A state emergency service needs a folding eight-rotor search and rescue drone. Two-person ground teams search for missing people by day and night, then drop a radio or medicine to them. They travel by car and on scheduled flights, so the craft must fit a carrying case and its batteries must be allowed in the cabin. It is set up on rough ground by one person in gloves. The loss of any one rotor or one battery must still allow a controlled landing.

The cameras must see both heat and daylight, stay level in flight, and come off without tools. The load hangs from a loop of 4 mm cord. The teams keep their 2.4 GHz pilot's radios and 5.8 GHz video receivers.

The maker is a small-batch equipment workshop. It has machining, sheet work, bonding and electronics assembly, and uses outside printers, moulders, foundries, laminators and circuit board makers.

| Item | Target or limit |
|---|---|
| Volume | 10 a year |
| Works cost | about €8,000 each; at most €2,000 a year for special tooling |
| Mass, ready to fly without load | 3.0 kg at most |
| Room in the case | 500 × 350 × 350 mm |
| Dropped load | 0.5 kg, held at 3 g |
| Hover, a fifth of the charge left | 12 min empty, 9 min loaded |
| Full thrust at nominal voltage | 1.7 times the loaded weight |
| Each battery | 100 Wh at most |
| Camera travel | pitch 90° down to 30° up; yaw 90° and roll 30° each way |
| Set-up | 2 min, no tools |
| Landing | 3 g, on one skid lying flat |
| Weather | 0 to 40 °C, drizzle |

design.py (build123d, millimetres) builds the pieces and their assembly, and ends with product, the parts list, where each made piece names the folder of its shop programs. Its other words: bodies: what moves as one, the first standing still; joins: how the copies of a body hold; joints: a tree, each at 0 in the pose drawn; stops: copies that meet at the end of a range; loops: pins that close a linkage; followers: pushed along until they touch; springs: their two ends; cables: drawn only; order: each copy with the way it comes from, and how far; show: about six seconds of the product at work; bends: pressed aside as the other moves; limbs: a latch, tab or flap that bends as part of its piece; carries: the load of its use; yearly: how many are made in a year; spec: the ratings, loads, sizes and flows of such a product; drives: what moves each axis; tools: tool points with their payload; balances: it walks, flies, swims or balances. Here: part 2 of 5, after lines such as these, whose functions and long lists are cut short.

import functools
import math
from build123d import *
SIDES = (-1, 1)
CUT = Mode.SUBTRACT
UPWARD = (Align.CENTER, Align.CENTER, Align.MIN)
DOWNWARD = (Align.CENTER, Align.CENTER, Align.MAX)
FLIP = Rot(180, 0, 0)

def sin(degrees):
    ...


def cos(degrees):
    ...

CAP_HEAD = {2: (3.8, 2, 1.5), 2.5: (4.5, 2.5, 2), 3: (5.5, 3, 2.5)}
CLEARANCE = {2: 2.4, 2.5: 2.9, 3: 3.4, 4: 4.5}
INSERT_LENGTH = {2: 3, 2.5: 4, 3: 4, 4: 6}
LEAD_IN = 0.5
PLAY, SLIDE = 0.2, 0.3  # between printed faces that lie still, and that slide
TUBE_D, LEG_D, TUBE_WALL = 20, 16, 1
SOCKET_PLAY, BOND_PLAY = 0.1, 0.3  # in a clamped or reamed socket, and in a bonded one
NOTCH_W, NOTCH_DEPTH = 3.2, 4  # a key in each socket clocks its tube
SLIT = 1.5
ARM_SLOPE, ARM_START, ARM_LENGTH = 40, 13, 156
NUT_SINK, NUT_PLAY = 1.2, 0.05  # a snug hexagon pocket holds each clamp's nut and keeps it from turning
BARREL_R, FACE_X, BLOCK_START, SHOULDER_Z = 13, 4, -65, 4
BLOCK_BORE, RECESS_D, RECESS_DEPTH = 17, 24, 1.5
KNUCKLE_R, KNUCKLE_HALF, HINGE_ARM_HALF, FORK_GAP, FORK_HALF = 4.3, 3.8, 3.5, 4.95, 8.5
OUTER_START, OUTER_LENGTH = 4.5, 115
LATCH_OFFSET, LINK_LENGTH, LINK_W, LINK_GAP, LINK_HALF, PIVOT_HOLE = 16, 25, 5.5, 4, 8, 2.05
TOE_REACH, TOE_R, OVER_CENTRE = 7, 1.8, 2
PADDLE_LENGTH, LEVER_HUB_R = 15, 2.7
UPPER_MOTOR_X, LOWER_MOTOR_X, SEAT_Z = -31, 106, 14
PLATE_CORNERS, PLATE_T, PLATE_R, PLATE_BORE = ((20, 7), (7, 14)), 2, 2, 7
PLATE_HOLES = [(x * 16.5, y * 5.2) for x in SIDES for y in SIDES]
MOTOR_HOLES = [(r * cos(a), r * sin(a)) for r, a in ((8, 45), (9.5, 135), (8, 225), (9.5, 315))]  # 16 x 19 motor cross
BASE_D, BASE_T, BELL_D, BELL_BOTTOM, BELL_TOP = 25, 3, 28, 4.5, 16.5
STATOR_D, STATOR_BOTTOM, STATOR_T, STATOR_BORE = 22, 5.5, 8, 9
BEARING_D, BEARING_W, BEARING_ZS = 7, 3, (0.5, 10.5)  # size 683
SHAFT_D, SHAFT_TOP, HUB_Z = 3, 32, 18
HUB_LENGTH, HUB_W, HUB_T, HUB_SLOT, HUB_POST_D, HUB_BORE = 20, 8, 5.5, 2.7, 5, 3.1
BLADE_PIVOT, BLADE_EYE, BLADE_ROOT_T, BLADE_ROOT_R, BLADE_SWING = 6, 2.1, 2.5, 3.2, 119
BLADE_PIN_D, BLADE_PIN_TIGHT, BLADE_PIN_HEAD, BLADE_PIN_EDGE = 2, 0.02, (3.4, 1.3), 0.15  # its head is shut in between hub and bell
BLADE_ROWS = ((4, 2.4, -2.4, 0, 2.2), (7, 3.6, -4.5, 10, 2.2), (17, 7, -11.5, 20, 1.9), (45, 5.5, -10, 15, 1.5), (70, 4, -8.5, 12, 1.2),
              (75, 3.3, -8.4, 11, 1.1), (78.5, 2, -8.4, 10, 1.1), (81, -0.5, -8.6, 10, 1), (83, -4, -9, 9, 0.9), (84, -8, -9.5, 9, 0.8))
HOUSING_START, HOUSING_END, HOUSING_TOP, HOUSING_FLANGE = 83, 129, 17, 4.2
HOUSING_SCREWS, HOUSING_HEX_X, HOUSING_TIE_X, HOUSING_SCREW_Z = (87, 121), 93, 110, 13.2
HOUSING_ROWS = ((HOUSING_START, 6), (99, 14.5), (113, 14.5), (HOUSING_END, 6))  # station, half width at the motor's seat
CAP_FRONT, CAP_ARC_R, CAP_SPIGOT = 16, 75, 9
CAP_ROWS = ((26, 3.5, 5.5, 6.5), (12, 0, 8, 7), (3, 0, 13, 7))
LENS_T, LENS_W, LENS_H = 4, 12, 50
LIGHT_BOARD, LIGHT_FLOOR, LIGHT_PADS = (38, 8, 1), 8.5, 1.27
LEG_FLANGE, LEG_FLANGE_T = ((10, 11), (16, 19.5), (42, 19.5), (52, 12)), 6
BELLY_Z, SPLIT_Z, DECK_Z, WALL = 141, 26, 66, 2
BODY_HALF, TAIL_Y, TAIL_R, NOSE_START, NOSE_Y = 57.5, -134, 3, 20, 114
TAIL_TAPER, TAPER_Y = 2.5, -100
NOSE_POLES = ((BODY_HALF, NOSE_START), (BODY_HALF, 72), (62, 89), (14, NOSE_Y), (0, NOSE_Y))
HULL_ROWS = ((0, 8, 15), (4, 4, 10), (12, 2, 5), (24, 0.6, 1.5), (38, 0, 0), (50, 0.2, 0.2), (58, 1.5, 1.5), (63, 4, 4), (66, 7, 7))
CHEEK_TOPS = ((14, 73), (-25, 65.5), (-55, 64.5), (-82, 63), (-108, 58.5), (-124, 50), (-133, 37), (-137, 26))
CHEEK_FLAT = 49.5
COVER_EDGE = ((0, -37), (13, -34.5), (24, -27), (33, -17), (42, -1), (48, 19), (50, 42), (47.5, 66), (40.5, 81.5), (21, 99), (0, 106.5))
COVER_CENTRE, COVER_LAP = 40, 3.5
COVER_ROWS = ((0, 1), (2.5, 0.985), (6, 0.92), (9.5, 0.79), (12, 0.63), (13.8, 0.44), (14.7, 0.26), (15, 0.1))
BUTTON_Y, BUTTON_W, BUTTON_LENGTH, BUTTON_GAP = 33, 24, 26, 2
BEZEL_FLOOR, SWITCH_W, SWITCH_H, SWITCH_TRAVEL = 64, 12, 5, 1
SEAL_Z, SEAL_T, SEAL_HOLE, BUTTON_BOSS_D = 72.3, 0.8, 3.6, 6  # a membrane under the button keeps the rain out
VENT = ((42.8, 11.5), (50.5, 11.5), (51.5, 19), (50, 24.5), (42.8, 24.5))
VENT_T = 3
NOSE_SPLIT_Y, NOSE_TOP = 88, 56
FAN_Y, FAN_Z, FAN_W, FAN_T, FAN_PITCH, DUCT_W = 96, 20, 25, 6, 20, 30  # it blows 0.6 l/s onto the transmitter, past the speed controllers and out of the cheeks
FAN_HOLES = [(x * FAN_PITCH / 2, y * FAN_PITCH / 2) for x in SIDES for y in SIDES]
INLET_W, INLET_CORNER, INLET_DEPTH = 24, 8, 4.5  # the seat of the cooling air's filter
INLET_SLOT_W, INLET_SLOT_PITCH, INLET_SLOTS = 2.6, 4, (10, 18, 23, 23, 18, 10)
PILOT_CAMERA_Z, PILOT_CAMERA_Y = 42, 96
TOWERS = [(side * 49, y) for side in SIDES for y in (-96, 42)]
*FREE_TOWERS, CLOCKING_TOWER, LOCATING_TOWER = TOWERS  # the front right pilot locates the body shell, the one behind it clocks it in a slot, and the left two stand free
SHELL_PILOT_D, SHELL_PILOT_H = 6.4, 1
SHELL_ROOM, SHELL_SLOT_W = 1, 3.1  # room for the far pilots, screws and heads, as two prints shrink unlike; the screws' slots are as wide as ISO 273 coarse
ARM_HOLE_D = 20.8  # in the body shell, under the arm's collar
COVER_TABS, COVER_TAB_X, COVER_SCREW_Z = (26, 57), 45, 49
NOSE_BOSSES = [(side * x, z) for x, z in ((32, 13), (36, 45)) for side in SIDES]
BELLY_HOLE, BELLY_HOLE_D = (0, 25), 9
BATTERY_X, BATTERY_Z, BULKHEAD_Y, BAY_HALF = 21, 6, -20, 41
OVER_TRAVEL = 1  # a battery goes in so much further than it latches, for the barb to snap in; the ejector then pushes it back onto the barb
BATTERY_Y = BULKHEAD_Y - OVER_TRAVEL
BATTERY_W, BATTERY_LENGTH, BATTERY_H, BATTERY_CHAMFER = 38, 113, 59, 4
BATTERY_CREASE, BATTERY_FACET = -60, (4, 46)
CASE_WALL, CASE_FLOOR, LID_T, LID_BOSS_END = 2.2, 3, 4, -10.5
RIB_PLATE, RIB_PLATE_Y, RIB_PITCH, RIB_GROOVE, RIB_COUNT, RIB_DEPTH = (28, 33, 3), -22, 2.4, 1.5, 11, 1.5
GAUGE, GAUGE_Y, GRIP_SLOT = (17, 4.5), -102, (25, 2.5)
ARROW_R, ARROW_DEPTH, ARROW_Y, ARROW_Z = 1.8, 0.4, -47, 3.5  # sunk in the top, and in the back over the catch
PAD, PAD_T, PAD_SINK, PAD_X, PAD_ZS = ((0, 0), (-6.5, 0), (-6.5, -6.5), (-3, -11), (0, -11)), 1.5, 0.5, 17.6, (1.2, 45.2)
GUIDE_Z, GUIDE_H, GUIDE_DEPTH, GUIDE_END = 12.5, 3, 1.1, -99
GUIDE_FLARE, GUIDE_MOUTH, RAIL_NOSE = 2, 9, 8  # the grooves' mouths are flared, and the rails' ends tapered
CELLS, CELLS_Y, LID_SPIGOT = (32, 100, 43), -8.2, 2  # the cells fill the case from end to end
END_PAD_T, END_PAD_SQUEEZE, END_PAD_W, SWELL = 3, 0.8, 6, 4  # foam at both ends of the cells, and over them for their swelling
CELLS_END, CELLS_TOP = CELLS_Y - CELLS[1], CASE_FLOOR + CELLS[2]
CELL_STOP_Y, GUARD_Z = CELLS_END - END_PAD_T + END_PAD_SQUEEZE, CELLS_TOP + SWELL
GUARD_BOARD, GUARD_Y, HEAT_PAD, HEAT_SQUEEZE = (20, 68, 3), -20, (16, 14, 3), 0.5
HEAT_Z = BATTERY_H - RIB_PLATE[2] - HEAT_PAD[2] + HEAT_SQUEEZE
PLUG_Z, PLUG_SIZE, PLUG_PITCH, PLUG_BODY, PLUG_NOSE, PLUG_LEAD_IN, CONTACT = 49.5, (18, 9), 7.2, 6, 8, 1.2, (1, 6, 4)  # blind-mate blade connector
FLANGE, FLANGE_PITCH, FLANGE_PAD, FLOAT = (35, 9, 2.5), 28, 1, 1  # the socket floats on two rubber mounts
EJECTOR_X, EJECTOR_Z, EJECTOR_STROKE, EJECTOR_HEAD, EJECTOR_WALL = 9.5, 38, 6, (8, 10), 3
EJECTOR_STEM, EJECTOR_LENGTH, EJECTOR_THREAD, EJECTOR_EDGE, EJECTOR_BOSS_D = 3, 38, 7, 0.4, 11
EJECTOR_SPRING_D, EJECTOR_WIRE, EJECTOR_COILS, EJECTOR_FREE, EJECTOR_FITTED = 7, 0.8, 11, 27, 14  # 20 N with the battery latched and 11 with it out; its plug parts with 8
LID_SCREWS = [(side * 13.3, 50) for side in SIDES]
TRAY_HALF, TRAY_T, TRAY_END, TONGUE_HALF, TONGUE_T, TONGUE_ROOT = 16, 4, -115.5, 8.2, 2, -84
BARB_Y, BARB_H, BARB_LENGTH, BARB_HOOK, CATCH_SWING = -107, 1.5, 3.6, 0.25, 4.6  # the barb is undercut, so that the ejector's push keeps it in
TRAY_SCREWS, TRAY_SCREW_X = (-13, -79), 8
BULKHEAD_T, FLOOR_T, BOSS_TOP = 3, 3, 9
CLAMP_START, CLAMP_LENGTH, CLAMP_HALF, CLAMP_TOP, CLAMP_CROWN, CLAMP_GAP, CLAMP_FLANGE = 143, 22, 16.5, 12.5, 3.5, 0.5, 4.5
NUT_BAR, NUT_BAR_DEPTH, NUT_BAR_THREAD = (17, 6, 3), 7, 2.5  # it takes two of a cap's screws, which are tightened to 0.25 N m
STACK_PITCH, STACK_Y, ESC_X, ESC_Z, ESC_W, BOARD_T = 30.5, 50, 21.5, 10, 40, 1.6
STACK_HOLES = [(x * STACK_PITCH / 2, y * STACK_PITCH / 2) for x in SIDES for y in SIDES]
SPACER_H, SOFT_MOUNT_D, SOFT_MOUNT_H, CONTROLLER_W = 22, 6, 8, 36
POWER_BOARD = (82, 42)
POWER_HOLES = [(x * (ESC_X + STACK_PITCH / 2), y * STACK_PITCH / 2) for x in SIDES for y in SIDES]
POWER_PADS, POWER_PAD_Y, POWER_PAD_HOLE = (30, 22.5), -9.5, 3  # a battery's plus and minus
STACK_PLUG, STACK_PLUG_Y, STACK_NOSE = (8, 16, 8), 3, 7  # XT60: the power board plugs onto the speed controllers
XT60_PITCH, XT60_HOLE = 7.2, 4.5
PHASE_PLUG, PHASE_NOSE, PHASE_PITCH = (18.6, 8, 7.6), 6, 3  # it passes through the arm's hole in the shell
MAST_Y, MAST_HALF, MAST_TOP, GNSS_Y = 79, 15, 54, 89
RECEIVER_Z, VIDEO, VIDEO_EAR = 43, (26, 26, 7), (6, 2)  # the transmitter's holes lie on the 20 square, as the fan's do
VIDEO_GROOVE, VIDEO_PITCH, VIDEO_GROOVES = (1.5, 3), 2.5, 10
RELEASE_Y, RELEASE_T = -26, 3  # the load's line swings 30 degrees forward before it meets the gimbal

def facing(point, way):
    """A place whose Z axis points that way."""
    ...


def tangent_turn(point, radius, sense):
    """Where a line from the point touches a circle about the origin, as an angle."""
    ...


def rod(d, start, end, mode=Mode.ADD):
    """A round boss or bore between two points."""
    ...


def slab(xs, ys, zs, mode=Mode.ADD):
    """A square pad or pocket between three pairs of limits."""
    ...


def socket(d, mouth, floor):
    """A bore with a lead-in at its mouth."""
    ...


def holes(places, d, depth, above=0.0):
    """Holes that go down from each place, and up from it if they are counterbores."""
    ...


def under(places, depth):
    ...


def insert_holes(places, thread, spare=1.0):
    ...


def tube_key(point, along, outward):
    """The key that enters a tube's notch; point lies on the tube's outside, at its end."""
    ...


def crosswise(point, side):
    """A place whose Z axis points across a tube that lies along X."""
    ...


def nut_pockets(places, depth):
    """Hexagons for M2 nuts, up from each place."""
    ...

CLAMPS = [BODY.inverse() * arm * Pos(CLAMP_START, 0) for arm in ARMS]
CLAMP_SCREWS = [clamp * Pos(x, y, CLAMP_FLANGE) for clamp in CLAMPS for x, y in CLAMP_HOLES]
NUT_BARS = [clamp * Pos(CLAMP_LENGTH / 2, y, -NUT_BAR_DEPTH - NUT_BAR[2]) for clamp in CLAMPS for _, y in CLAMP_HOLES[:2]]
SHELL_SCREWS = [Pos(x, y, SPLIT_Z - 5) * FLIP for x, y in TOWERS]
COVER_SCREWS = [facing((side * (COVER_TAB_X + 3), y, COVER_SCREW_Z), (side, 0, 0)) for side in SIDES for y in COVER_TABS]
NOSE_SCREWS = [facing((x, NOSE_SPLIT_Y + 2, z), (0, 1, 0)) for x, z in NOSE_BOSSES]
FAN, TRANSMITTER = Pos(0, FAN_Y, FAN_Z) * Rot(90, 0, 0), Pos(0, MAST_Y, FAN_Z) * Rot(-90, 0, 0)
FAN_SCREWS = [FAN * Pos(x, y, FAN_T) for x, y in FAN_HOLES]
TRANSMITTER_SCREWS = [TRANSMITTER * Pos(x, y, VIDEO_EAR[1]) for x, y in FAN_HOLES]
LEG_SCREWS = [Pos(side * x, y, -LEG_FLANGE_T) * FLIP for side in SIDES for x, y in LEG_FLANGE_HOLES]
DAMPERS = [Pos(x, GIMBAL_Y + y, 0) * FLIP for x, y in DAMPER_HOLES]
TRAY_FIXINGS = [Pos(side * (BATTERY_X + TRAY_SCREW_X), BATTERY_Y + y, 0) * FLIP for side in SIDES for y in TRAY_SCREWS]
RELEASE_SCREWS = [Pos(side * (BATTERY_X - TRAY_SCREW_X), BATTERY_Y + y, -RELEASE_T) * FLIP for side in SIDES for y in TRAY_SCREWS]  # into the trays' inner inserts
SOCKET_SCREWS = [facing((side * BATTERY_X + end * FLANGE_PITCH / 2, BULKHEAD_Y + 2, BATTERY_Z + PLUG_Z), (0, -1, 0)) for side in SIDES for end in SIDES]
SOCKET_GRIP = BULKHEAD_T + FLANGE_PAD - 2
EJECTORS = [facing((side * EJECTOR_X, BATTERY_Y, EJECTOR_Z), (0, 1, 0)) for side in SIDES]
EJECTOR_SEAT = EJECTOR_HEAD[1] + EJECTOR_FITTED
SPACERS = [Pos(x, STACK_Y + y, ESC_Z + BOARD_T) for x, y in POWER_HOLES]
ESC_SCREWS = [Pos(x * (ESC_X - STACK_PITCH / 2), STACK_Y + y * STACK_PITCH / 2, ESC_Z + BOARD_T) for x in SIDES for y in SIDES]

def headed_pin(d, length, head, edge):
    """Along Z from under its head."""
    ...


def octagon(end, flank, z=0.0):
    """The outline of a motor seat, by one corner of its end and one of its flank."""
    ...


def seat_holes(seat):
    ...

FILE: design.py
def make_latch_lever():
    """Closed, the paddle points along X and its heel lies on the sleeve."""
    heel = BARREL_R - LATCH_OFFSET
    with BuildPart() as lever:
        with BuildSketch():
            Circle(LEVER_HUB_R)
            SlotCenterPoint((-TOE_REACH / 2, OVER_CENTRE / 2), (-TOE_REACH, OVER_CENTRE), 2 * TOE_R)
            Polygon((0, -2), (5, -2), (7, heel), (9, heel), (11, 1), (4, 2.4), (0, 2.4), align=None)
        extrude(amount=KNUCKLE_HALF, both=True)
        with BuildSketch():
            Polygon((4.2, -0.8), (PADDLE_LENGTH, 1.6), (PADDLE_LENGTH, 3.4), (4.2, 2.8), align=None)
        paddle = extrude(amount=LINK_HALF, both=True, mode=Mode.PRIVATE)
        add(paddle.fillet(1.5, paddle.edges().filter_by(Axis.Y)))
        Hole(PIVOT_HOLE / 2)
    return lever.part


def housing_screws(side):
    """Two heads lie on that side, and the third opposite."""
    return [crosswise((x, way * HOUSING_FLANGE, HOUSING_SCREW_Z), way) for x, way in ((HOUSING_SCREWS[0], side), (HOUSING_SCREWS[1], side), (HOUSING_HEX_X, -side))]


def housing_section(x, seat_half):
    """A barrel whose flanks run straight up to the flange and down to the motor's seat."""
    corners = Vector(HOUSING_FLANGE, HOUSING_TOP), Vector(seat_half, -SEAT_Z)
    turns = [tangent_turn(corner, BARREL_R, sense) for corner, sense in zip(corners, SIDES)]
    with BuildSketch(Plane.YZ.offset(x)) as section:
        with BuildLine():
            for side in SIDES:
                upper, middle, lower = ((side * BARREL_R * cos(turn), BARREL_R * sin(turn)) for turn in (turns[0], sum(turns) / 2, turns[1]))
                Line((side * HOUSING_FLANGE, HOUSING_TOP), upper)
                ThreePointArc(upper, middle, lower)
                Line(lower, (side * seat_half, -SEAT_Z))
            for p in corners:
                Line(p, (-p.X, p.Y))
        make_face()
        fillet(section.vertices().group_by(Axis.Y)[-1], 1.5)
    return section.sketch


def make_tip_housing():
    seat, tube_end = FLIP * Pos(LOWER_MOTOR_X, 0, SEAT_Z), OUTER_START + OUTER_LENGTH
    with BuildPart() as housing:
        loft([housing_section(*row) for row in HOUSING_ROWS], ruled=True)
        socket(TUBE_D + SOCKET_PLAY, (HOUSING_START, 0, 0), (tube_end, 0, 0))
        socket(TUBE_D + SOCKET_PLAY, (HOUSING_END, 0, 0), (tube_end, 0, 0))
        tube_key((tube_end, 0, -TUBE_D / 2), (1, 0, 0), (0, 0, -1))
        slab((HOUSING_START, HOUSING_END), (-SLIT / 2, SLIT / 2), (0, HOUSING_TOP + 1), CUT)
        holes(housing_screws(1), CLEARANCE[2], 2 * HOUSING_FLANGE)
        for side in SIDES:
            nut_pockets(housing_screws(side), 8)
            holes(under(housing_screws(side)[:2], -NUT_SINK), 5.6, 0, 8)
        slab((HOUSING_TIE_X - 1.8, HOUSING_TIE_X + 1.8), (-BARREL_R, BARREL_R), (HOUSING_SCREW_Z - 0.2, HOUSING_SCREW_Z + 1.4), CUT)
        seat_holes(seat)
    return housing.part


def cap_arc(grow=0.0):
    """The curve of a cap's face, as a drum across it."""
    return (CAP_FRONT - CAP_ARC_R, -20, 0), (CAP_FRONT - CAP_ARC_R, 20, 0), 2 * (CAP_ARC_R + grow)


def make_tip_cap():
    start, end, d = cap_arc()
    length, width, _ = LIGHT_BOARD
    with BuildPart() as cap:
        for z, back, back_half, front_half in [(-z, *rest) for z, *rest in CAP_ROWS] + list(CAP_ROWS[::-1]):
            with BuildSketch(Plane.XY.offset(z)):
                Polygon((back, -back_half), (back + 5, -back_half), (CAP_FRONT + 1, -front_half), (CAP_FRONT + 1, front_half), (back + 5, back_half), (back, back_half), align=None)
        loft(ruled=True)
        rod(d, start, end, Mode.INTERSECT)
        rod(TUBE_D, (-CAP_SPIGOT, 0, 0), (0, 0, 0))
        chamfer(cap.edges().filter_by(GeomType.CIRCLE).sort_by(Axis.X)[0], LEAD_IN)
        slab((-CAP_SPIGOT, -CAP_SPIGOT + NOTCH_DEPTH), (-NOTCH_W / 2, NOTCH_W / 2), (-TUBE_D, -TUBE_D / 2 + 1.2), CUT)
        rod(14, (-CAP_SPIGOT, 0, 0), (2, 0, 0), CUT)
        rod(6, (0, 0, 0), (LIGHT_FLOOR, 0, 0), CUT)
        slab((LIGHT_FLOOR, CAP_FRONT), (-width / 2 - PLAY, width / 2 + PLAY), (-length / 2 - PLAY, length / 2 + PLAY), CUT)
    return cap.part


def make_tip_lens():
    length, width, _ = LIGHT_BOARD
    with BuildPart() as lens:
        start, end, d = cap_arc(LENS_T)
        rod(d, Vector(start) + (0, 20 - LENS_W / 2, 0), Vector(end) - (0, 20 - LENS_W / 2, 0))
        chamfer(lens.edges().filter_by(GeomType.CIRCLE), 1.2)
        slab((0, 2 * CAP_FRONT), (-LENS_W, LENS_W), (-LENS_H / 2, LENS_H / 2), Mode.INTERSECT)
        start, end, d = cap_arc()
        rod(d, start, end, CUT)
        slab((CAP_FRONT - 3.2, CAP_FRONT + 0.5), (-width / 2, width / 2), (-length / 2, length / 2))  # locates it in the cap
    return lens.part


def make_light_board():
    with BuildPart() as board:
        Box(*LIGHT_BOARD, align=UPWARD)
    return board.part


# ---------------------------------------------------------------- rotors


def make_motor_plate():
    with BuildPart() as plate:
        with BuildSketch() as outline:
            add(octagon(*PLATE_CORNERS))
            fillet(outline.vertices(), PLATE_R)
        extrude(amount=PLATE_T)
        Hole(PLATE_BORE / 2)
        with Locations(*MOTOR_HOLES):
            Hole(CLEARANCE[3] / 2)
        with Locations(*PLATE_HOLES):
            Hole(CLEARANCE[2] / 2)
    return plate.part


def make_motor_base():
    with BuildPart() as base:
        Cylinder(BASE_D / 2, BASE_T, align=UPWARD)
        Cylinder(STATOR_BORE / 2, STATOR_BOTTOM + STATOR_T, align=UPWARD)
        with PolarLocations(BASE_D / 2 + 1, 3, start_angle=270, angular_range=270):
            Hole(4.5)
        Hole(BEARING_D / 2 - 0.6)
        rod(BEARING_D, (0, 0, 0), (0, 0, BEARING_ZS[0] + BEARING_W), CUT)
        rod(BEARING_D, (0, 0, BEARING_ZS[1]), (0, 0, BELL_TOP), CUT)
        with Locations(*MOTOR_HOLES):
            Hole(1.5)
    return base.part


def make_motor_stator():
    """Twelve wound teeth."""
    with BuildPart() as stator:
        with BuildSketch(Plane.XY.offset(STATOR_BOTTOM)):
            Circle(STATOR_D / 2)
            Circle(STATOR_D / 2 - 0.8, mode=CUT)
            with PolarLocations(STATOR_D / 2, 12, start_angle=15):
                Rectangle(3, 1.2, mode=CUT)
            Circle(STATOR_BORE / 2 + 1.5)
        extrude(amount=STATOR_T)
        with BuildSketch(Plane.XY.offset(STATOR_BOTTOM - 1.8)):
            with PolarLocations(8.1, 12):
                Trapezoid(4.2, 4.6, 78, rotation=90)
        extrude(amount=STATOR_T + 3.2)
        Hole(STATOR_BORE / 2)
    return stator.part


def make_motor_bell():
    """The steel ring with its fourteen magnets, under four spokes."""
    with BuildPart() as bell:
        with Locations((0, 0, BELL_BOTTOM)):
            Cylinder(BELL_D / 2, BELL_TOP - BELL_BOTTOM, align=UPWARD)
        chamfer(bell.edges().filter_by(GeomType.CIRCLE).sort_by(Axis.Z)[-1], 0.4)
        Hole(BELL_D / 2 - 1.8)
        with BuildSketch(Plane.XY.offset(STATOR_BOTTOM)):
            with PolarLocations(STATOR_D / 2 + 0.25, 14):
                Rectangle(1.4, 4, align=(Align.MIN, Align.CENTER))
        extrude(amount=STATOR_T)
        with BuildSketch(Plane.XY.offset(BELL_TOP)):
            Circle(5.5)
            for turn in (45, 135):
                Rectangle(BELL_D - 2.4, 3.6, rotation=turn)
        extrude(amount=-1.3)
        Hole(SHAFT_D / 2)
    return bell.part


def make_motor_shaft():
    with BuildPart() as shaft:
        rod(SHAFT_D, (0, 0, -1), (0, 0, SHAFT_TOP))
        chamfer(shaft.edges().filter_by(GeomType.CIRCLE).sort_by(Axis.Z)[-1], 0.3)
        rod(HUB_W, (0, 0, BELL_TOP), (0, 0, HUB_Z))
        rod(4.4, (0, 0, -0.5), (0, 0, BEARING_ZS[0] - 0.05))  # its retaining ring
    return shaft.part


def make_motor_bearing():
    with BuildPart() as bearing:
        Cylinder(BEARING_D / 2, BEARING_W, align=UPWARD)
        Hole(SHAFT_D / 2 + 0.02)
    return bearing.part


def make_propeller_hub():
    with BuildPart() as hub:
        with BuildSketch():
            SlotOverall(HUB_LENGTH, HUB_W, rotation=90)
        extrude(amount=HUB_T / 2, both=True)
        Cylinder(HUB_LENGTH, HUB_SLOT, mode=CUT)
        Cylinder(HUB_POST_D / 2, HUB_SLOT)
        Hole(HUB_BORE / 2)
        with Locations(*((0, side * BLADE_PIVOT) for side in SIDES)):
            Hole(BLADE_PIN_D / 2)
    return hub.part


def make_blade_pin():
    """It is pushed in from the motor's side, and ends flush with the hub.."""
    return headed_pin(BLADE_PIN_D + BLADE_PIN_TIGHT, HUB_T, BLADE_PIN_HEAD, BLADE_PIN_EDGE)


def make_blade(spin=1):
    with BuildPart() as blade:
        for x, leading, trailing, pitch, thickness in BLADE_ROWS:
            with BuildSketch(Plane.YZ.offset(x)):
                with BuildLine():
                    ends = [Vector(y, y * sin(pitch) / cos(pitch)) for y in (leading, trailing)]
                    middle, up = (ends[0] + ends[1]) / 2, Vector(-sin(pitch), cos(pitch))
                    Bezier(ends[0], ends[0] + up * thickness * 0.7, middle + up * thickness * 0.7, ends[1])
                    Bezier(ends[1], middle - up * thickness * 0.5, ends[0] - up * thickness * 0.5, ends[0])
                make_face()
        loft(ruled=True)
        Cylinder(BLADE_ROOT_R, BLADE_ROOT_T)
        slab((0, BLADE_ROWS[0][0]), (-2.6, 2.6), (-BLADE_ROOT_T / 2, BLADE_ROOT_T / 2))
        Cylinder(BLADE_EYE / 2, BLADE_ROOT_T, mode=CUT)
        if spin < 0:
            mirror(about=Plane.XZ, mode=Mode.REPLACE)
    return blade.part


# ---------------------------------------------------------------- body


def hull_plan(z, side_in, nose_in, wall):
    half, tail = BODY_HALF - side_in - wall, TAIL_Y + wall
    stretch = (NOSE_Y - nose_in - wall - NOSE_START) / (NOSE_Y - NOSE_START)
    right = [(x * half / BODY_HALF, NOSE_START + (y - NOSE_START) * stretch) for x, y in NOSE_POLES]
    with BuildSketch(Plane.XY.offset(wall + z * (1 - 2 * wall / DECK_Z))) as plan:
        with BuildLine():
            Bezier(*right)
            Bezier(*((-x, y) for x, y in right[::-1]))
            end, radius = half - TAIL_TAPER, TAIL_R - wall
            for side in SIDES:
                Bezier((side * half, NOSE_START), (side * half, TAPER_Y / 2), (side * half, TAPER_Y), (side * end, tail + radius))
                Bezier((side * end, tail + radius), (side * (end - 0.07 * radius), tail), (side * (end - radius), tail))
            Line((radius - end, tail), (end - radius, tail))
        make_face()
    return plan.sketch


def hull(wall=0.0):
    """The body's outside, or with a wall the room in it. Its cheeks fall away beside the batteries."""
    with BuildPart() as crown:
        for y, z in CHEEK_TOPS:
            flat, top = CHEEK_FLAT - wall / 2, z - wall
            with BuildSketch(Plane.XZ.offset(-y - wall)):
                Polygon((-flat - 15, top - 16), (-flat, top), (flat, top), (flat + 15, top - 16), (flat + 15, 100), (-flat - 15, 100), align=None)
        loft()
    with BuildPart() as part:
        loft([hull_plan(*row, wall) for row in HULL_ROWS])
        add(crown.part, mode=CUT)
    return part.part


def cover_plan(z, size=1.0, inset=0.0):
    """The top cover's egg shape, drawn in toward its centre."""
    right = [Vector(x, y - COVER_CENTRE) * size for x, y in COVER_EDGE]
    right = [p * (1 - inset / p.length) + Vector(0, COVER_CENTRE) for p in right]
    with BuildSketch(Plane.XY.offset(z)) as plan:
        with BuildLine():
            Spline(*right, *((-p.X, p.Y) for p in right[-2:0:-1]), periodic=True)
        make_face()
    return plan.sketch


def vent_outline(side=1):
    with BuildSketch() as vent:
        Polygon(*[(side * x, z) for x, z in VENT][::side], align=None)
        fillet(vent.vertices(), 1)
    return vent.sketch

@functools.cache
def skin():
    """The hollow hull with its bay, hatch, bosses and holes; the two shells and the nose are cut from it."""
    with BuildPart() as room:
        add(hull(WALL))
        slab((-BAY_HALF - 1.6, BAY_HALF + 1.6), (TAIL_Y, BULKHEAD_Y - 0.3), (0, DECK_Z), CUT)
        for x, y in TOWERS:
            rod(9, (x, y, 0), (x, y, SPLIT_Z + 8), CUT)
            slab((x, math.copysign(BODY_HALF, x)), (y - 4, y + 4), (0, SPLIT_Z + 8), CUT)
        for screw in COVER_SCREWS:
            rod(8.5, (screw * Pos(0, 0, PLAY - 3)).position, (screw * Pos(0, 0, 12)).position, CUT)
        for x, z in NOSE_BOSSES:
            rod(8, (x, NOSE_SPLIT_Y - 6, z), (x, NOSE_Y, z), CUT)
            slab((x, math.copysign(BODY_HALF, x)), (NOSE_SPLIT_Y - 6, NOSE_SPLIT_Y - 1), (z - 1.5, z + 1.5), CUT)
        slab((-9, 9), (PILOT_CAMERA_Y + 4, NOSE_Y), (PILOT_CAMERA_Z - 9, PILOT_CAMERA_Z + 9), CUT)
        slab((-DUCT_W / 2, DUCT_W / 2), (FAN_Y, NOSE_Y), (FAN_Z - DUCT_W / 2, FAN_Z + DUCT_W / 2), CUT)
    with BuildPart() as part:
        add(hull())
        add(room.part, mode=CUT)
        slab((-BAY_HALF, BAY_HALF), (TAIL_Y - 5, BULKHEAD_Y + 9), (WALL, DECK_Z + 5), CUT)
        extrude(cover_plan(DECK_Z - WALL - 1, inset=COVER_LAP), amount=5, mode=CUT)
        holes(SHELL_SCREWS, CAP_HEAD[2.5][0] + SHELL_ROOM, 0, SPLIT_Z)
        holes(NOSE_SCREWS, 4.6, 0, 25)
    return part.part


def battery_rail(xs, front):
    """A rail along the bay, between two limits across it.."""
    end, z, half = BATTERY_Y + GUIDE_END + 2 * OVER_TRAVEL, BATTERY_Z + GUIDE_Z, GUIDE_H / 2 - SLIDE
    with BuildSketch(Plane.YZ.offset(min(xs))) as rail:
        edge = [(front, half), (end + RAIL_NOSE, half), (end, SLIDE)]
        Polygon(*((y, z + up) for y, up in edge), *((y, z - up) for y, up in edge[::-1]), align=None)
    extrude(rail.sketch, amount=max(xs) - min(xs))


def make_lower_shell():
    with BuildPart() as shell:
        add(skin())
        slab((-70, 70), (TAIL_Y - 5, NOSE_SPLIT_Y), (-5, SPLIT_Z), Mode.INTERSECT)
        for side in SIDES:
            battery_rail((side * (BATTERY_X + BATTERY_W / 2 - GUIDE_DEPTH + SLIDE), side * (BAY_HALF + 1)), BULKHEAD_Y - 1)
            slab((side * BATTERY_X - TONGUE_HALF - 1, side * BATTERY_X + TONGUE_HALF + 1), (TAIL_Y, BATTERY_Y + BARB_Y + 6), (WALL / 2, WALL), CUT)  # room for the catch
            extrude(Plane.XZ.offset(-TAIL_Y + 1) * vent_outline(side), amount=-VENT_T - 1, dir=(0, -1, 0), mode=CUT)
        slab((-1.6, 1.6), (TAIL_Y + 1, TAIL_Y + 6), (WALL, 17))
        with BuildSketch(Plane.XY.offset(SPLIT_Z)):  # the pilots' seats
            with Locations(LOCATING_TOWER):
                Circle((SHELL_PILOT_D + PLAY) / 2)
            with Locations(CLOCKING_TOWER):
                SlotOverall(SHELL_PILOT_D + SHELL_ROOM, SHELL_PILOT_D + PLAY, rotation=90)
            with Locations(*FREE_TOWERS):
                Circle((SHELL_PILOT_D + SHELL_ROOM) / 2)
        extrude(amount=-SHELL_PILOT_H, mode=CUT)
        with BuildSketch(Plane.XY.offset(SPLIT_Z)):  # the far screws' slots point to the locating pilot
            with Locations(LOCATING_TOWER):
                Circle(CLEARANCE[2.5] / 2)
            for tower in (*FREE_TOWERS, CLOCKING_TOWER):
                run = Vector(LOCATING_TOWER) - Vector(tower)
                with Locations(tower):
                    SlotOverall(2.5 + SHELL_ROOM, SHELL_SLOT_W, rotation=math.degrees(math.atan2(run.Y, run.X)))
        extrude(amount=-SPLIT_Z, mode=CUT)
        insert_holes(under(NOSE_SCREWS[:2], 2), 2)
        holes([Pos(p.position.X, p.position.Y, WALL) for p in LEG_SCREWS + DAMPERS], CLEARANCE[3], WALL)
        holes(TRAY_FIXINGS + under(RELEASE_SCREWS, RELEASE_T), CLEARANCE[2], WALL)
        holes([Pos(*BELLY_HOLE, WALL)], BELLY_HOLE_D, WALL)
    return shell.part


def make_body_shell():
    with BuildPart() as shell:
        add(skin())
        slab((-70, 70), (TAIL_Y - 5, NOSE_Y + 5), (-5, SPLIT_Z), CUT)
        slab((-70, 70), (NOSE_SPLIT_Y, NOSE_Y + 5), (0, NOSE_TOP), CUT)
        with Locations(*under(SHELL_SCREWS, 4)):  # pilots into the lower shell
            Cylinder(SHELL_PILOT_D / 2, SHELL_PILOT_H, align=DOWNWARD)
        insert_holes(under(SHELL_SCREWS, 4), 2.5)
        for clamp in CLAMPS:
            rod(ARM_HOLE_D, clamp.position, (clamp * Pos(-40, 0)).position, CUT)
        holes(COVER_SCREWS, CLEARANCE[2], 3)
        holes(COVER_SCREWS, 4.6, 0, 12)
        insert_holes(under(NOSE_SCREWS[2:], 2), 2)
    return shell.part


def inlet_outline():
    with BuildSketch() as inlet:
        Rectangle(INLET_W, INLET_W)
        chamfer(inlet.vertices(), INLET_CORNER)
    return inlet.sketch


def make_nose_cover():
    with BuildPart() as nose:
        add(skin())
        slab((-70, 70), (NOSE_SPLIT_Y, NOSE_Y + 5), (-5, NOSE_TOP - PLAY), Mode.INTERSECT)
        holes(NOSE_SCREWS, CLEARANCE[2], 2)
        slab((-7.1, 7.1), (PILOT_CAMERA_Y, PILOT_CAMERA_Y + 12), (PILOT_CAMERA_Z - 7.1, PILOT_CAMERA_Z + 7.1), CUT)
        rod(10.4, (0, PILOT_CAMERA_Y, PILOT_CAMERA_Z), (0, NOSE_Y + 1, PILOT_CAMERA_Z), CUT)
        extrude(FAN * inlet_outline(), amount=-INLET_DEPTH, mode=CUT)
        with BuildSketch(Plane(FAN)):  # cooling air enters here and leaves through the cheeks
            for k, length in enumerate(INLET_SLOTS):
                with Locations(((k - (len(INLET_SLOTS) - 1) / 2) * INLET_SLOT_PITCH, 0)):
                    SlotOverall(length, INLET_SLOT_W, rotation=90)
        extrude(amount=FAN_Y - NOSE_Y, mode=CUT)
        insert_holes(under(FAN_SCREWS, FAN_T), 2, 2)
    return nose.part


@functools.cache
def dome(wall=0.0):
    with BuildPart() as part:
        rise = COVER_ROWS[-1][0]
        loft([cover_plan(DECK_Z - wall / 4 + z * (1 - 0.75 * wall / rise), size * (1 - wall / 38)) for z, size in COVER_ROWS])
    return part.part


def button_outline(z, grow=0.0):
    radius = BUTTON_W / 2 + grow
    with BuildSketch(Plane.XY.offset(z)) as outline:
        with Locations((0, BUTTON_Y + 5)):
            Ellipse(radius, BUTTON_LENGTH - 5 + grow)
        with Locations((0, BUTTON_Y - grow / 2)):
            Rectangle(4 * radius, 4 * radius, align=(Align.CENTER, Align.MAX), mode=CUT)
        fillet(outline.vertices().group_by(Axis.Y)[0], 3 + grow)
    return outline.sketch


def make_top_cover():
    with BuildPart() as room:
        add(dome(WALL))
        for side in SIDES:
            for y in COVER_TABS:
                slab((side * (COVER_TAB_X - 4.5), side * COVER_TAB_X), (y - 4, y + 4), (DECK_Z - 1, DECK_Z + 20), CUT)
        extrude(button_outline(DECK_Z + 9, 2), amount=10, mode=CUT)
    with BuildPart() as cover:
        add(dome())
        add(room.part, mode=CUT)
        for side in SIDES:  # tabs for the side screws
            for y in COVER_TABS:
                slab((side * (COVER_TAB_X - 4.5), side * COVER_TAB_X), (y - 4, y + 4), (COVER_SCREW_Z - 4, DECK_Z))
        insert_holes(under(COVER_SCREWS, 3), 2, 1.5)
        extrude(button_outline(DECK_Z), amount=20, mode=CUT)
    return cover.part


BUTTON_CENTRE = BUTTON_Y + BUTTON_LENGTH / 2 - 2
BUTTON_Z = SEAL_Z + SEAL_T + SWITCH_TRAVEL + SLIDE
SWITCH_TOP = SWITCH_H + SWITCH_TRAVEL + 3.5


def make_button_bezel():
    """The dark rim round the arming button; its ledge carries the seal, and its floor the switch."""
    with BuildPart() as bezel:
        extrude(button_outline(BEZEL_FLOOR, -0.1), amount=DECK_Z + 13 - BEZEL_FLOOR)
        extrude(button_outline(DECK_Z + 7, 1.8), amount=2)
        extrude(button_outline(SEAL_Z, 2 * PLAY - BUTTON_GAP), amount=20, mode=CUT)
        with Locations((0, BUTTON_CENTRE, BEZEL_FLOOR + WALL)):
            Box(SWITCH_W + 2 * PLAY, SWITCH_W + 2 * PLAY, SEAL_Z, align=UPWARD, mode=CUT)
        holes([Pos(0, BUTTON_CENTRE, BEZEL_FLOOR + WALL)], 7, WALL)
    return bezel.part


def make_arming_button():
    with BuildPart() as button:
        extrude(button_outline(BUTTON_Z, -BUTTON_GAP), amount=20)
        add(dome(), mode=Mode.INTERSECT)
        rod(BUTTON_BOSS_D, (0, BUTTON_CENTRE, SEAL_Z + SEAL_T), (0, BUTTON_CENTRE, BUTTON_Z))
        rod(4.1, (0, BUTTON_CENTRE, SEAL_Z), (0, BUTTON_CENTRE, BEZEL_FLOOR + WALL + SWITCH_TOP), CUT)
    return button.part


def make_button_seal():
    """Its rim is bonded to the bezel's ledge, and its hole grips the switch's plunger.."""
    with BuildPart() as seal:
        with BuildSketch() as membrane:
            with Locations((0, -BUTTON_CENTRE)):
                add(button_outline(0, 1.5 * PLAY - BUTTON_GAP))
            Circle(SEAL_HOLE / 2, mode=CUT)
        extrude(amount=SEAL_T)
    return seal.part


def make_inlet_filter():
    with BuildPart() as foam:
        extrude(inlet_outline(), amount=VENT_T)
    return foam.part


def make_vent_filter():
    with BuildPart() as foam:
        extrude(vent_outline(), amount=VENT_T / 2, both=True)
    return foam.part


def make_chassis():
    """Floor, arm saddles, bulkhead, ejector guides, battery divider and radio mast in one piece.."""
    floor, front = WALL + FLOOR_T, BULKHEAD_Y + BULKHEAD_T
    arm_end = ARM_START + ARM_LENGTH - CLAMP_START
    with BuildPart() as saddle:
        clamp = CLAMPS[1]
        outer, inner = ((clamp * Pos(x, 0, -CLAMP_GAP)).position for x in (-2, arm_end + 2))
        with BuildSketch(Plane.XZ):
            Polygon((inner.X, floor), (45, floor), (52, 14), (52, outer.Z - 5), (outer.X, outer.Z), (inner.X, inner.Z), align=None)
        extrude(amount=-front, both=True)
        rod(TUBE_D + SOCKET_PLAY, (clamp * Pos(-15, 0)).position, (clamp * Pos(arm_end, 0)).position, CUT)
        rod(BLOCK_BORE, clamp.position, (clamp * Pos(arm_end + 12, 0)).position, CUT)
        tube_key((clamp * Pos(arm_end, 0, -TUBE_D / 2)).position, Plane(clamp).x_dir, -Plane(clamp).z_dir)
        rod(8, (45, front, 16), (45, -front, 16), CUT)
        slab((0, 29.5), (TUBE_D / 4, -front), (BOSS_TOP, SPLIT_Z), CUT)  # way for the wires
        slab((0, ESC_X + PHASE_PLUG[0] / 2 + LEAD_IN), (-front - 2.5, -front), (BOSS_TOP, ESC_Z + PHASE_PLUG[2] + 3), CUT)  # and for their plug
        holes(CLAMP_SCREWS[4:], CLEARANCE[2.5], 17)
    with BuildPart() as chassis:
        with BuildSketch(Plane.XY.offset(WALL)):
            edge = [(45, BULKHEAD_Y), (45, 20), (40, 32), (40, 66), (27, 79), (25, 85)]
            Polygon(*edge, *((-x, y) for x, y in edge[::-1]), align=None)
            with Locations(*((side * ESC_X, STACK_Y - 10) for side in SIDES)):
                RectangleRounded(20, 20, 4, mode=CUT)
            with Locations(BELLY_HOLE):
                Circle(BELLY_HOLE_D / 2 + 1, mode=CUT)
        extrude(amount=FLOOR_T)
        add(saddle.part)
        add(saddle.part.mirror(Plane.YZ))
        slab((-23, 23), (13, -front), (WALL, BOSS_TOP))  # ties the two saddles
        slab((-BAY_HALF + 0.3, BAY_HALF - 0.3), (BULKHEAD_Y, front), (WALL, DECK_Z - 1))
        with BuildSketch(Plane.YZ):  # the divider
            Polygon((TAIL_Y + 6.3, WALL), (BULKHEAD_Y, WALL), (BULKHEAD_Y, DECK_Z - 4), (BATTERY_Y + BATTERY_CREASE, DECK_Z - 4), (TAIL_Y + 6.3, DECK_Z - 9), align=None)
            with Locations((-74, 38)):
                with GridLocations(32, 0, 3, 1):
                    RectangleRounded(25, 24, 5, mode=CUT)
        extrude(amount=1.6, both=True)
        guide = BATTERY_X - BATTERY_W / 2 + GUIDE_DEPTH - SLIDE
        battery_rail((-guide, guide), BULKHEAD_Y)
        with Locations(*under(SOCKET_SCREWS, SOCKET_GRIP)):
            Cylinder(4.5, FLANGE_PAD, align=UPWARD)
        for side in SIDES:
            slab((side * 31, side * (BAY_HALF - 0.3)), (front, BULKHEAD_Y + 8.7), (DECK_Z - 3, DECK_Z - 1))
            with Locations((side * BATTERY_X, BULKHEAD_Y, BATTERY_Z + PLUG_Z)):
                Box(PLUG_SIZE[0] + 2 * FLOAT, 4 * BULKHEAD_T, PLUG_SIZE[1] + 2 * FLOAT, mode=CUT)
        holes(SOCKET_SCREWS, CLEARANCE[3], SOCKET_GRIP)
        holes(SOCKET_SCREWS, 6, 0, 2)
        with Locations(*under(EJECTORS, -OVER_TRAVEL)):
            Cylinder(EJECTOR_BOSS_D / 2, EJECTOR_SEAT + EJECTOR_WALL - OVER_TRAVEL, align=UPWARD)
        slab((-EJECTOR_X, EJECTOR_X), (front, BATTERY_Y + EJECTOR_SEAT), (EJECTOR_Z - 1, EJECTOR_Z + 1))
        for d, depth in ((EJECTOR_HEAD[0], EJECTOR_HEAD[1] + OVER_TRAVEL + LEAD_IN), (EJECTOR_SPRING_D, EJECTOR_SEAT), (EJECTOR_STEM, EJECTOR_LENGTH)):
            holes(EJECTORS, d + SLIDE, 0, depth)
        length, width, thickness = NUT_BAR
        for bar in NUT_BARS:  # each slides in from the saddle's face
            with Locations(bar * Pos(0, math.copysign(2, (CLAMPS[bar.position.X > 0].inverse() * bar).position.Y), thickness)):
                Box(length + PLAY, width + 4 + PLAY, thickness + PLAY, align=DOWNWARD, mode=CUT)
        slab((-MAST_HALF, MAST_HALF), (MAST_Y - 3, MAST_Y), (floor, MAST_TOP))
        slab((-12, 12), (MAST_Y, GNSS_Y + 10), (MAST_TOP - 2.5, MAST_TOP))
        with Locations(*under(TRANSMITTER_SCREWS, VIDEO_EAR[1])):
            Cylinder(3, INSERT_LENGTH[2] + 1, align=DOWNWARD)
        insert_holes(under(TRANSMITTER_SCREWS, VIDEO_EAR[1]), 2)
        underside = under(LEG_SCREWS, LEG_FLANGE_T + WALL) + under(DAMPERS, WALL)
        with Locations(*underside):
            Cylinder(4, BOSS_TOP - WALL, align=DOWNWARD)
        posts = under(SPACERS + ESC_SCREWS, BOARD_T)
        with Locations(*posts):
            Cylinder(3.6, ESC_Z - floor, align=DOWNWARD)
        insert_holes(underside + posts, 3, 1.8)
    return chassis.part


# ---------------------------------------------------------------- batteries

BATTERY_TOP_END = (-BATTERY_LENGTH + BATTERY_FACET[0], BATTERY_H - BATTERY_CHAMFER + 0.3)
BATTERY_SLOPE = math.degrees(math.atan2(BATTERY_H - BATTERY_TOP_END[1], BATTERY_CREASE - BATTERY_TOP_END[0]))
GAUGE_PLACE = Pos(0, BATTERY_CREASE, BATTERY_H) * Rot(BATTERY_SLOPE, 0, 0) * Pos(0, GAUGE_Y - BATTERY_CREASE)
PADS = [Location(Plane((side * PAD_X, -BATTERY_LENGTH + PAD_SINK - PAD_T / 2, z), x_dir=(side, 0, 0), z_dir=(0, -side * up, 0))) for up, z in zip(SIDES, PAD_ZS) for side in SIDES]
LID_FIXINGS = [facing((x, -2, z), (0, 1, 0)) for x, z in LID_SCREWS]
TRAY_INSERTS = [Pos(side * TRAY_SCREW_X, y, -TRAY_T) * FLIP for side in SIDES for y in TRAY_SCREWS]


def battery_section(y, wall=0.0):
    half, top = BATTERY_W / 2 - wall, BATTERY_H - 2 * wall
    with BuildSketch(Plane.XZ.offset(-y)) as section:
        with Locations((0, wall)):
            Rectangle(2 * half, top - wall, align=(Align.CENTER, Align.MIN))
        if not wall:
            chamfer(section.vertices().group_by(Axis.Y)[-1], BATTERY_CHAMFER)
            fillet(section.vertices().group_by(Axis.Y)[0], 1.2)
    return section.sketch


def guide_grooves():
    edge = [(0, GUIDE_H / 2 + GUIDE_FLARE), (-GUIDE_MOUTH, GUIDE_H / 2), (GUIDE_END, GUIDE_H / 2)]
    with BuildSketch(*(Plane.YZ.offset(x) for x in (-BATTERY_W / 2, BATTERY_W / 2 - GUIDE_DEPTH))) as grooves:
        Polygon(*((y, GUIDE_Z + up) for y, up in edge), *((y, GUIDE_Z - up) for y, up in edge[::-1]), align=None)
    extrude(grooves.sketch, amount=GUIDE_DEPTH, mode=CUT)


def pad_outline():
    with BuildSketch() as pad:
        Polygon(*PAD, align=None)
        fillet(pad.vertices(), 1)
    return pad.sketch


def make_battery_case():
    facet = (-BATTERY_LENGTH, BATTERY_FACET[1])
    with BuildPart() as room:
        extrude(battery_section(-LID_T, CASE_WALL), amount=BATTERY_LENGTH - LID_T - CASE_WALL)
        with BuildSketch(Plane.YZ):
            Polygon((0, CASE_FLOOR), (0, BATTERY_H), (BATTERY_CREASE, BATTERY_H - CASE_WALL), (BATTERY_TOP_END[0] + 1.5, BATTERY_TOP_END[1] - CASE_WALL),
                    (CELL_STOP_Y, CELLS_TOP + PLAY), (CELL_STOP_Y, CASE_FLOOR), align=None)
        extrude(amount=BATTERY_W, both=True, mode=Mode.INTERSECT)
        for x, z in LID_SCREWS:
            slab((x - math.copysign(2.8, x), math.copysign(BATTERY_W, x)), (LID_BOSS_END, 0), (z - 3, BATTERY_H), CUT)
    with BuildPart() as case:
        extrude(battery_section(-LID_T), amount=BATTERY_LENGTH - LID_T)
        with BuildSketch(Plane.YZ):
            Polygon((0, -1), (0, BATTERY_H + 1), (BATTERY_CREASE, BATTERY_H + 1), (BATTERY_CREASE, BATTERY_H), BATTERY_TOP_END, facet, (facet[0], -1), align=None)
        extrude(amount=BATTERY_W, both=True, mode=Mode.INTERSECT)
        add(room.part, mode=CUT)
        guide_grooves()
        width, length, thickness = RIB_PLATE
        with Locations((0, RIB_PLATE_Y, BATTERY_H)):
            Box(width + PLAY, length + PLAY, thickness, align=DOWNWARD, mode=CUT)
            Box(width - 8, length - 8, 2 * thickness, align=DOWNWARD, mode=CUT)
        for face in (Plane((0, ARROW_Y, BATTERY_H)), Plane.XZ.offset(BATTERY_LENGTH).shift_origin((0, -BATTERY_LENGTH, ARROW_Z))):
            with BuildSketch(face):
                RegularPolygon(ARROW_R, 3, rotation=90)
            extrude(amount=-ARROW_DEPTH, mode=CUT)
        with BuildSketch(Plane(GAUGE_PLACE).offset(1)):
            SlotOverall(GAUGE[0] + 0.1, GAUGE[1] + 0.1)
        extrude(amount=-5, mode=CUT)
        slope = Vector(0, BATTERY_TOP_END[0] - facet[0], BATTERY_TOP_END[1] - facet[1])
        with BuildSketch(Plane(Vector(0, *facet) + slope * 0.55, x_dir=(1, 0, 0), z_dir=(0, -slope.Z, slope.Y))):
            SlotOverall(*GRIP_SLOT)
        extrude(amount=-1.3, mode=CUT)
        for pad in PADS:
            extrude(pad * pad_outline(), amount=PAD_T / 2, both=True, mode=CUT)
        with BuildSketch(Plane.YZ):  # the catch's notch
            lip, back = BARB_Y + 0.1, BARB_Y - BARB_LENGTH - OVER_TRAVEL - SLIDE
            Polygon((back, 0), (lip, 0), (lip + 1.2 * BARB_HOOK, 1.2 * BARB_H), (back, 1.2 * BARB_H), align=None)
        extrude(amount=TONGUE_HALF, both=True, mode=CUT)
        insert_holes(under(LID_FIXINGS, LID_T - 2), 2, 2)
    return case.part


def make_battery_lid():
    """Bonded all round its face and spigot."""
    with BuildPart() as lid:
        extrude(battery_section(0), amount=LID_T)
        chamfer(lid.faces().sort_by(Axis.Y)[-1].edges(), 0.8)
        half = BATTERY_W / 2 - CASE_WALL - PLAY
        slab((-half, half), (-LID_T - LID_SPIGOT, -LID_T), (CASE_FLOOR + PLAY, CELLS_TOP))
        slab((END_PAD_W - half + 1, half - END_PAD_W - 1), (-LID_T - LID_SPIGOT, -CASE_WALL), (CASE_FLOOR + END_PAD_W, CELLS_TOP - 5), CUT)
        guide_grooves()
        slab((-PLUG_SIZE[0] / 2 - 0.1, PLUG_SIZE[0] / 2 + 0.1), (-LID_T - LID_SPIGOT, 0), (PLUG_Z - PLUG_SIZE[1] / 2 - 0.1, PLUG_Z + PLUG_SIZE[1] / 2 + 0.1), CUT)
        holes(LID_FIXINGS, CLEARANCE[2], LID_T)
        holes(LID_FIXINGS, 4.4, 0, 3)
    return lid.part


def make_ribbed_plate():
    """It cools the protection board and gives the thumb a grip."""
    with BuildPart() as plate:
        Box(*RIB_PLATE, align=DOWNWARD)
        with GridLocations(RIB_PITCH, 0, RIB_COUNT, 1):
            Box(RIB_GROOVE, RIB_PLATE[1], RIB_DEPTH, align=DOWNWARD, mode=CUT)
    return plate.part


def make_corner_pad():
    with BuildPart() as pad:
        extrude(pad_outline(), amount=PAD_T / 2, both=True)
    return pad.part


def make_battery_tray():
    """Two runners, and between them a springy tongue whose barb keeps the battery in."""
    with BuildPart() as tray:
        slab((-TRAY_HALF, TRAY_HALF), (TRAY_END, -6), (-TRAY_T, 0))
        chamfer(tray.edges().filter_by(Axis.X).group_by(Axis.Y)[0], 0.8)
        with BuildSketch():
            with Locations((0, sum(TRAY_SCREWS) / 2)):
                RectangleRounded(2 * TRAY_HALF - 10, abs(TRAY_SCREWS[1] - TRAY_SCREWS[0]) - 12, 4)
        extrude(amount=-TRAY_T, mode=CUT)
        slab((-TONGUE_HALF - 1.2, TONGUE_HALF + 1.2), (TRAY_END, TONGUE_ROOT), (-TRAY_T, 0), CUT)
        with BuildSketch(Plane.YZ):
            Polygon((TRAY_END, -0.4), (TRAY_END, -TONGUE_T - 1.4), (TRAY_END + 1.6, -TONGUE_T - 1.4), (TRAY_END + 1.6, -TONGUE_T), (TONGUE_ROOT, -TONGUE_T),
                    (TONGUE_ROOT, 0), (BARB_Y, 0), (BARB_Y + BARB_HOOK, BARB_H), (BARB_Y - 1, BARB_H), (BARB_Y - BARB_LENGTH, 0), (TRAY_END + 0.6, 0), align=None)
        extrude(amount=TONGUE_HALF - PLAY, both=True)
        insert_holes(TRAY_INSERTS, 2)
    return tray.part


def make_cell_stack():
    """Six pouch cells."""
    width, length, height = CELLS
    with BuildPart() as stack:
        with BuildSketch(Plane.XZ):
            with Locations((0, height / 2)):
                Rectangle(width, height)
                with GridLocations(width, height / 6, 2, 5):
                    Circle(1, mode=CUT)
        extrude(amount=length)
    return stack.part


def make_end_pad():
    """It cushions an end of the cells, and is open for their tabs and the plug.."""
    width, _, height = CELLS
    with BuildPart() as pad:
        with BuildSketch():
            Rectangle(width, height, align=(Align.CENTER, Align.MIN))
            with Locations((0, END_PAD_W)):
                Rectangle(width - 2 * END_PAD_W, height, align=(Align.CENTER, Align.MIN), mode=CUT)
        extrude(amount=END_PAD_T)
    return pad.part


def make_swelling_pad():
    """Soft foam between the cells and their board."""
    with BuildPart() as pad:
        Box(*GUARD_BOARD[:2], SWELL, align=DOWNWARD)
    return pad.part


def make_protection_board():
    """Its heat spreader stands under the ribbed plate."""
    width, length, height = GUARD_BOARD
    with BuildPart() as board:
        slab((-width / 2, width / 2), (-length, 0), (0, height))
        slab((-width / 2, width / 2), (-18, 0), (0, HEAT_Z - GUARD_Z))
    return board.part


def make_charge_gauge():
    with BuildPart() as gauge:
        with BuildSketch(Plane.XY.offset(-0.5)):
            SlotOverall(*GAUGE)
        extrude(amount=-3)
    return gauge.part


def plug_section(y, wall):
    """Two cut corners keep a plug from going in the wrong way round."""
    with BuildSketch(Plane.XZ.offset(-y)) as section:
        Rectangle(*(size - 2 * wall for size in PLUG_SIZE))
        chamfer(section.vertices().group_by(Axis.X)[-1], 1.6)
    return section.sketch


def make_battery_plug():
    """Its face lies at y = 0."""
    width, height = PLUG_SIZE
    with BuildPart() as plug:
        slab((-width / 2, width / 2), (-PLUG_BODY, 0), (-height / 2, height / 2))
        extrude(plug_section(PLUG_NOSE, 1.1), amount=PLUG_NOSE)
        chamfer(plug.faces().sort_by(Axis.Y)[-1].edges(), PLUG_LEAD_IN)
        with Locations(*((side * PLUG_PITCH / 2, PLUG_NOSE / 2) for side in SIDES)):
            Box(CONTACT[0] + 0.04, PLUG_NOSE, CONTACT[2] + PLAY, mode=CUT)
    return plug.part


FLANGE_Y = BULKHEAD_T + FLANGE_PAD + SOFT_MOUNT_H


def make_battery_socket():
    """Its two blades lie 4 deep in the latched battery's plug."""
    width, height = PLUG_SIZE
    with BuildPart() as part:
        slab((-width / 2, width / 2), (0, FLANGE_Y), (-height / 2, height / 2))
        with BuildSketch(Plane.XZ.offset(-FLANGE_Y)):
            RectangleRounded(*FLANGE[:2], 4)
            with GridLocations(FLANGE_PITCH, 0, 2, 1):
                Circle(1.5, mode=CUT)
        extrude(amount=-FLANGE[2])
        extrude(plug_section(PLUG_NOSE + PLAY, 1), amount=PLUG_NOSE + PLAY, mode=CUT)
        chamfer(part.faces().sort_by(Axis.Y)[0].inner_wires()[0].edges(), LEAD_IN)
        with Locations(*((side * PLUG_PITCH / 2, PLUG_NOSE + 1 - CONTACT[1] / 2) for side in SIDES)):
            Box(*CONTACT)
    return part.part


def make_ejector():
    """Along Z from its face. Once the catch is pressed, it pushes the battery off its socket and out of the bay's end.."""
    with BuildPart() as pin:
        Cylinder(EJECTOR_STEM / 2, EJECTOR_LENGTH, align=UPWARD)
        Cylinder(EJECTOR_HEAD[0] / 2, EJECTOR_HEAD[1], align=UPWARD)
        chamfer([pin.edges().filter_by(GeomType.CIRCLE).sort_by(Axis.Z)[end] for end in (0, -1)], EJECTOR_EDGE)
    return pin.part


def make_ejector_spring():
    with BuildPart() as spring:
        Cylinder(EJECTOR_SPRING_D / 2, EJECTOR_FITTED, align=UPWARD)
        Hole(EJECTOR_SPRING_D / 2 - EJECTOR_WIRE)
    return spring.part


# ---------------------------------------------------------------- avionics


def board(size, hole_places):
    with BuildSketch() as outline:
        RectangleRounded(*size, 3)
        with Locations(*hole_places):
            Circle(1.6, mode=CUT)
    extrude(outline.sketch, amount=BOARD_T)


def make_power_board():
    with BuildPart() as part:
        board(POWER_BOARD, POWER_HOLES + STACK_HOLES)
        with Locations((0, STACK_PLUG_Y)):
            with GridLocations(2 * ESC_X, XT60_PITCH, 2, 2):
                Hole(XT60_HOLE / 2)
        with Locations(*((side * x, POWER_PAD_Y) for side in SIDES for x in POWER_PADS)):
            Hole(POWER_PAD_HOLE / 2)
    return part.part


def keyed_nose(plane, width, height):
    """The section of a plug's nose, with two cut corners."""
    with BuildSketch(plane) as section:
        Rectangle(width, height)
        chamfer(section.vertices().group_by(Axis.Y)[-1], 1.5)
    return section.sketch


PHASE_FACE = Plane((0, -ESC_W / 2, BOARD_T + PHASE_PLUG[2] / 2 + 0.4), x_dir=(1, 0, 0), z_dir=(0, -1, 0))
STACK_FACE = Plane((0, STACK_PLUG_Y, BOARD_T + SPACER_H - STACK_PLUG[2]), x_dir=(-1, 0, 0), z_dir=(0, 0, 1))  # an XT60's cut corners are at its minus pin, here toward the tail

def make_speed_controller():
    """Four channels, on the 30.5 square; a twelve-pole socket for the phases on its rear edge, and an upright XT60 between its heat sinks."""
    with BuildPart() as part:
        board((ESC_W, ESC_W), STACK_HOLES)
        for side in SIDES:
            slab((side * 6, side * 17), (-10, 11), (BOARD_T, BOARD_T + 3))
            with Locations((side * 11.5, 0, BOARD_T + 3)):
                with GridLocations(4, 0, 3, 1):
                    Box(1.5, 18, 2, align=UPWARD)
        with Locations(PHASE_FACE.location):
            Box(PHASE_PLUG[0] + 1.4, PHASE_PLUG[2] + 0.8, PHASE_PLUG[1], align=DOWNWARD)
        extrude(keyed_nose(PHASE_FACE, PHASE_PLUG[0] - 1, PHASE_PLUG[2] - 1), amount=-PHASE_NOSE - PLAY, mode=CUT)
        with Locations(STACK_FACE.location):
            Box(*STACK_PLUG[:2], SPACER_H - STACK_PLUG[2], align=DOWNWARD)
        extrude(keyed_nose(STACK_FACE, STACK_PLUG[0] - 2, STACK_PLUG[1] - 2), amount=-STACK_NOSE - PLAY, mode=CUT)
    return part.part


def make_phase_plug():
    """The twelve wires of one side's motors end in it; its face lies at z = 0. Its latch is left off."""
    width, length, height = PHASE_PLUG
    with BuildPart() as plug:
        Box(width, height, length, align=UPWARD)
        extrude(keyed_nose(Plane.XY, width - 1, height - 1), amount=-PHASE_NOSE)
    return plug.part


def make_stack_plug():
    """XT60, upright under the power board; its face lies at z = 0."""
    with BuildPart() as plug:
        Box(*STACK_PLUG, align=UPWARD)
        extrude(keyed_nose(Plane.XY, STACK_PLUG[0] - 2.08, STACK_PLUG[1] - 2.08), amount=-STACK_NOSE)
        chamfer(plug.faces().sort_by(Axis.Z)[0].edges(), LEAD_IN)
        with Locations(*((0, side * XT60_PITCH / 2, STACK_PLUG[2]) for side in SIDES)):
            Cylinder((XT60_HOLE - PLAY) / 2, BOARD_T + 1, align=UPWARD)
    return plug.part


def make_flight_controller():
    with BuildPart() as part:
        board((CONTROLLER_W, CONTROLLER_W), STACK_HOLES)
        slab((-6, 6), (-6, 6), (BOARD_T, BOARD_T + 1.5))
        for side in SIDES:  # rows of keyed sockets
            slab((side * 13, side * 18), (-10, 10), (BOARD_T, BOARD_T + 3))
            slab((-10, 10), (side * 13, side * 18), (BOARD_T, BOARD_T + 3))
    return part.part


def make_module(width, depth, height):
    """A cased radio, receiver or controller."""
    with BuildPart() as part:
        Box(width, depth, height, align=UPWARD)
        chamfer(part.edges().group_by(Axis.Z)[-1], 0.6)
    return part.part


def make_video_transmitter():
    """Its finned case faces the fan."""
    width, length, height = VIDEO
    with BuildPart() as part:
        Box(*VIDEO, align=UPWARD)
        with Locations((0, 0, height)):
            with GridLocations(0, VIDEO_PITCH, 1, VIDEO_GROOVES):
                Box(width, *VIDEO_GROOVE, align=DOWNWARD, mode=CUT)
        with Locations((0, 0, VIDEO_EAR[1])):
            with GridLocations(width, length, 2, 2):
                Box(2 * VIDEO_EAR[0], 2 * VIDEO_EAR[0], height, align=UPWARD, mode=CUT)
        with Locations(*FAN_HOLES):
            Hole(CLEARANCE[2] / 2)
    return part.part


def make_fan():
    """It blows along Z. Its rotor is drawn as one with its frame."""
    with BuildPart() as fan:
        with BuildSketch():
            RectangleRounded(FAN_W, FAN_W, 2.5)
            Circle(FAN_W / 2 - 0.7, mode=CUT)
            with Locations(*FAN_HOLES):
                Circle(CLEARANCE[2] / 2, mode=CUT)
        extrude(amount=FAN_T)
        rod(FAN_W / 2, (0, 0, LEAD_IN), (0, 0, FAN_T))
        with Locations((0, 0, FAN_T)):
            for turn in (0, 90):
                Box(FAN_W - 1, 1.2, 0.8, rotation=(0, 0, turn), align=DOWNWARD)
        with Locations((0, 0, FAN_T / 2 - 0.3)):
            with PolarLocations(FAN_W / 3, 7):
                Box(FAN_W / 5 + 0.4, 5, 0.6, rotation=(40, 0, 0))
    return fan.part


def make_thermal_pad(*size):
    with BuildPart() as pad:
        Box(*size, align=UPWARD)
    return pad.part


def make_camera_core(width, depth, lens_d, lens_length, threads=()):
    """It looks along Y."""
    with BuildPart() as part:
        slab((-width / 2, width / 2), (0, depth), (-width / 2, width / 2))
        rod(lens_d, (0, depth, 0), (0, depth + lens_length, 0))
        for y in threads:
            rod(2, (0, y, -width / 2), (0, y, -width / 2 + 4), CUT)
    return part.part


def make_switch_body():
    with BuildPart() as part:
        Box(SWITCH_W, SWITCH_W, SWITCH_H, align=UPWARD)
        rod(4.1, (0, 0, 1), (0, 0, SWITCH_H), CUT)
    return part.part


def make_switch_plunger():
    with BuildPart() as part:
        rod(4, (0, 0, 1 + SWITCH_TRAVEL), (0, 0, SWITCH_TOP))
    return part.part
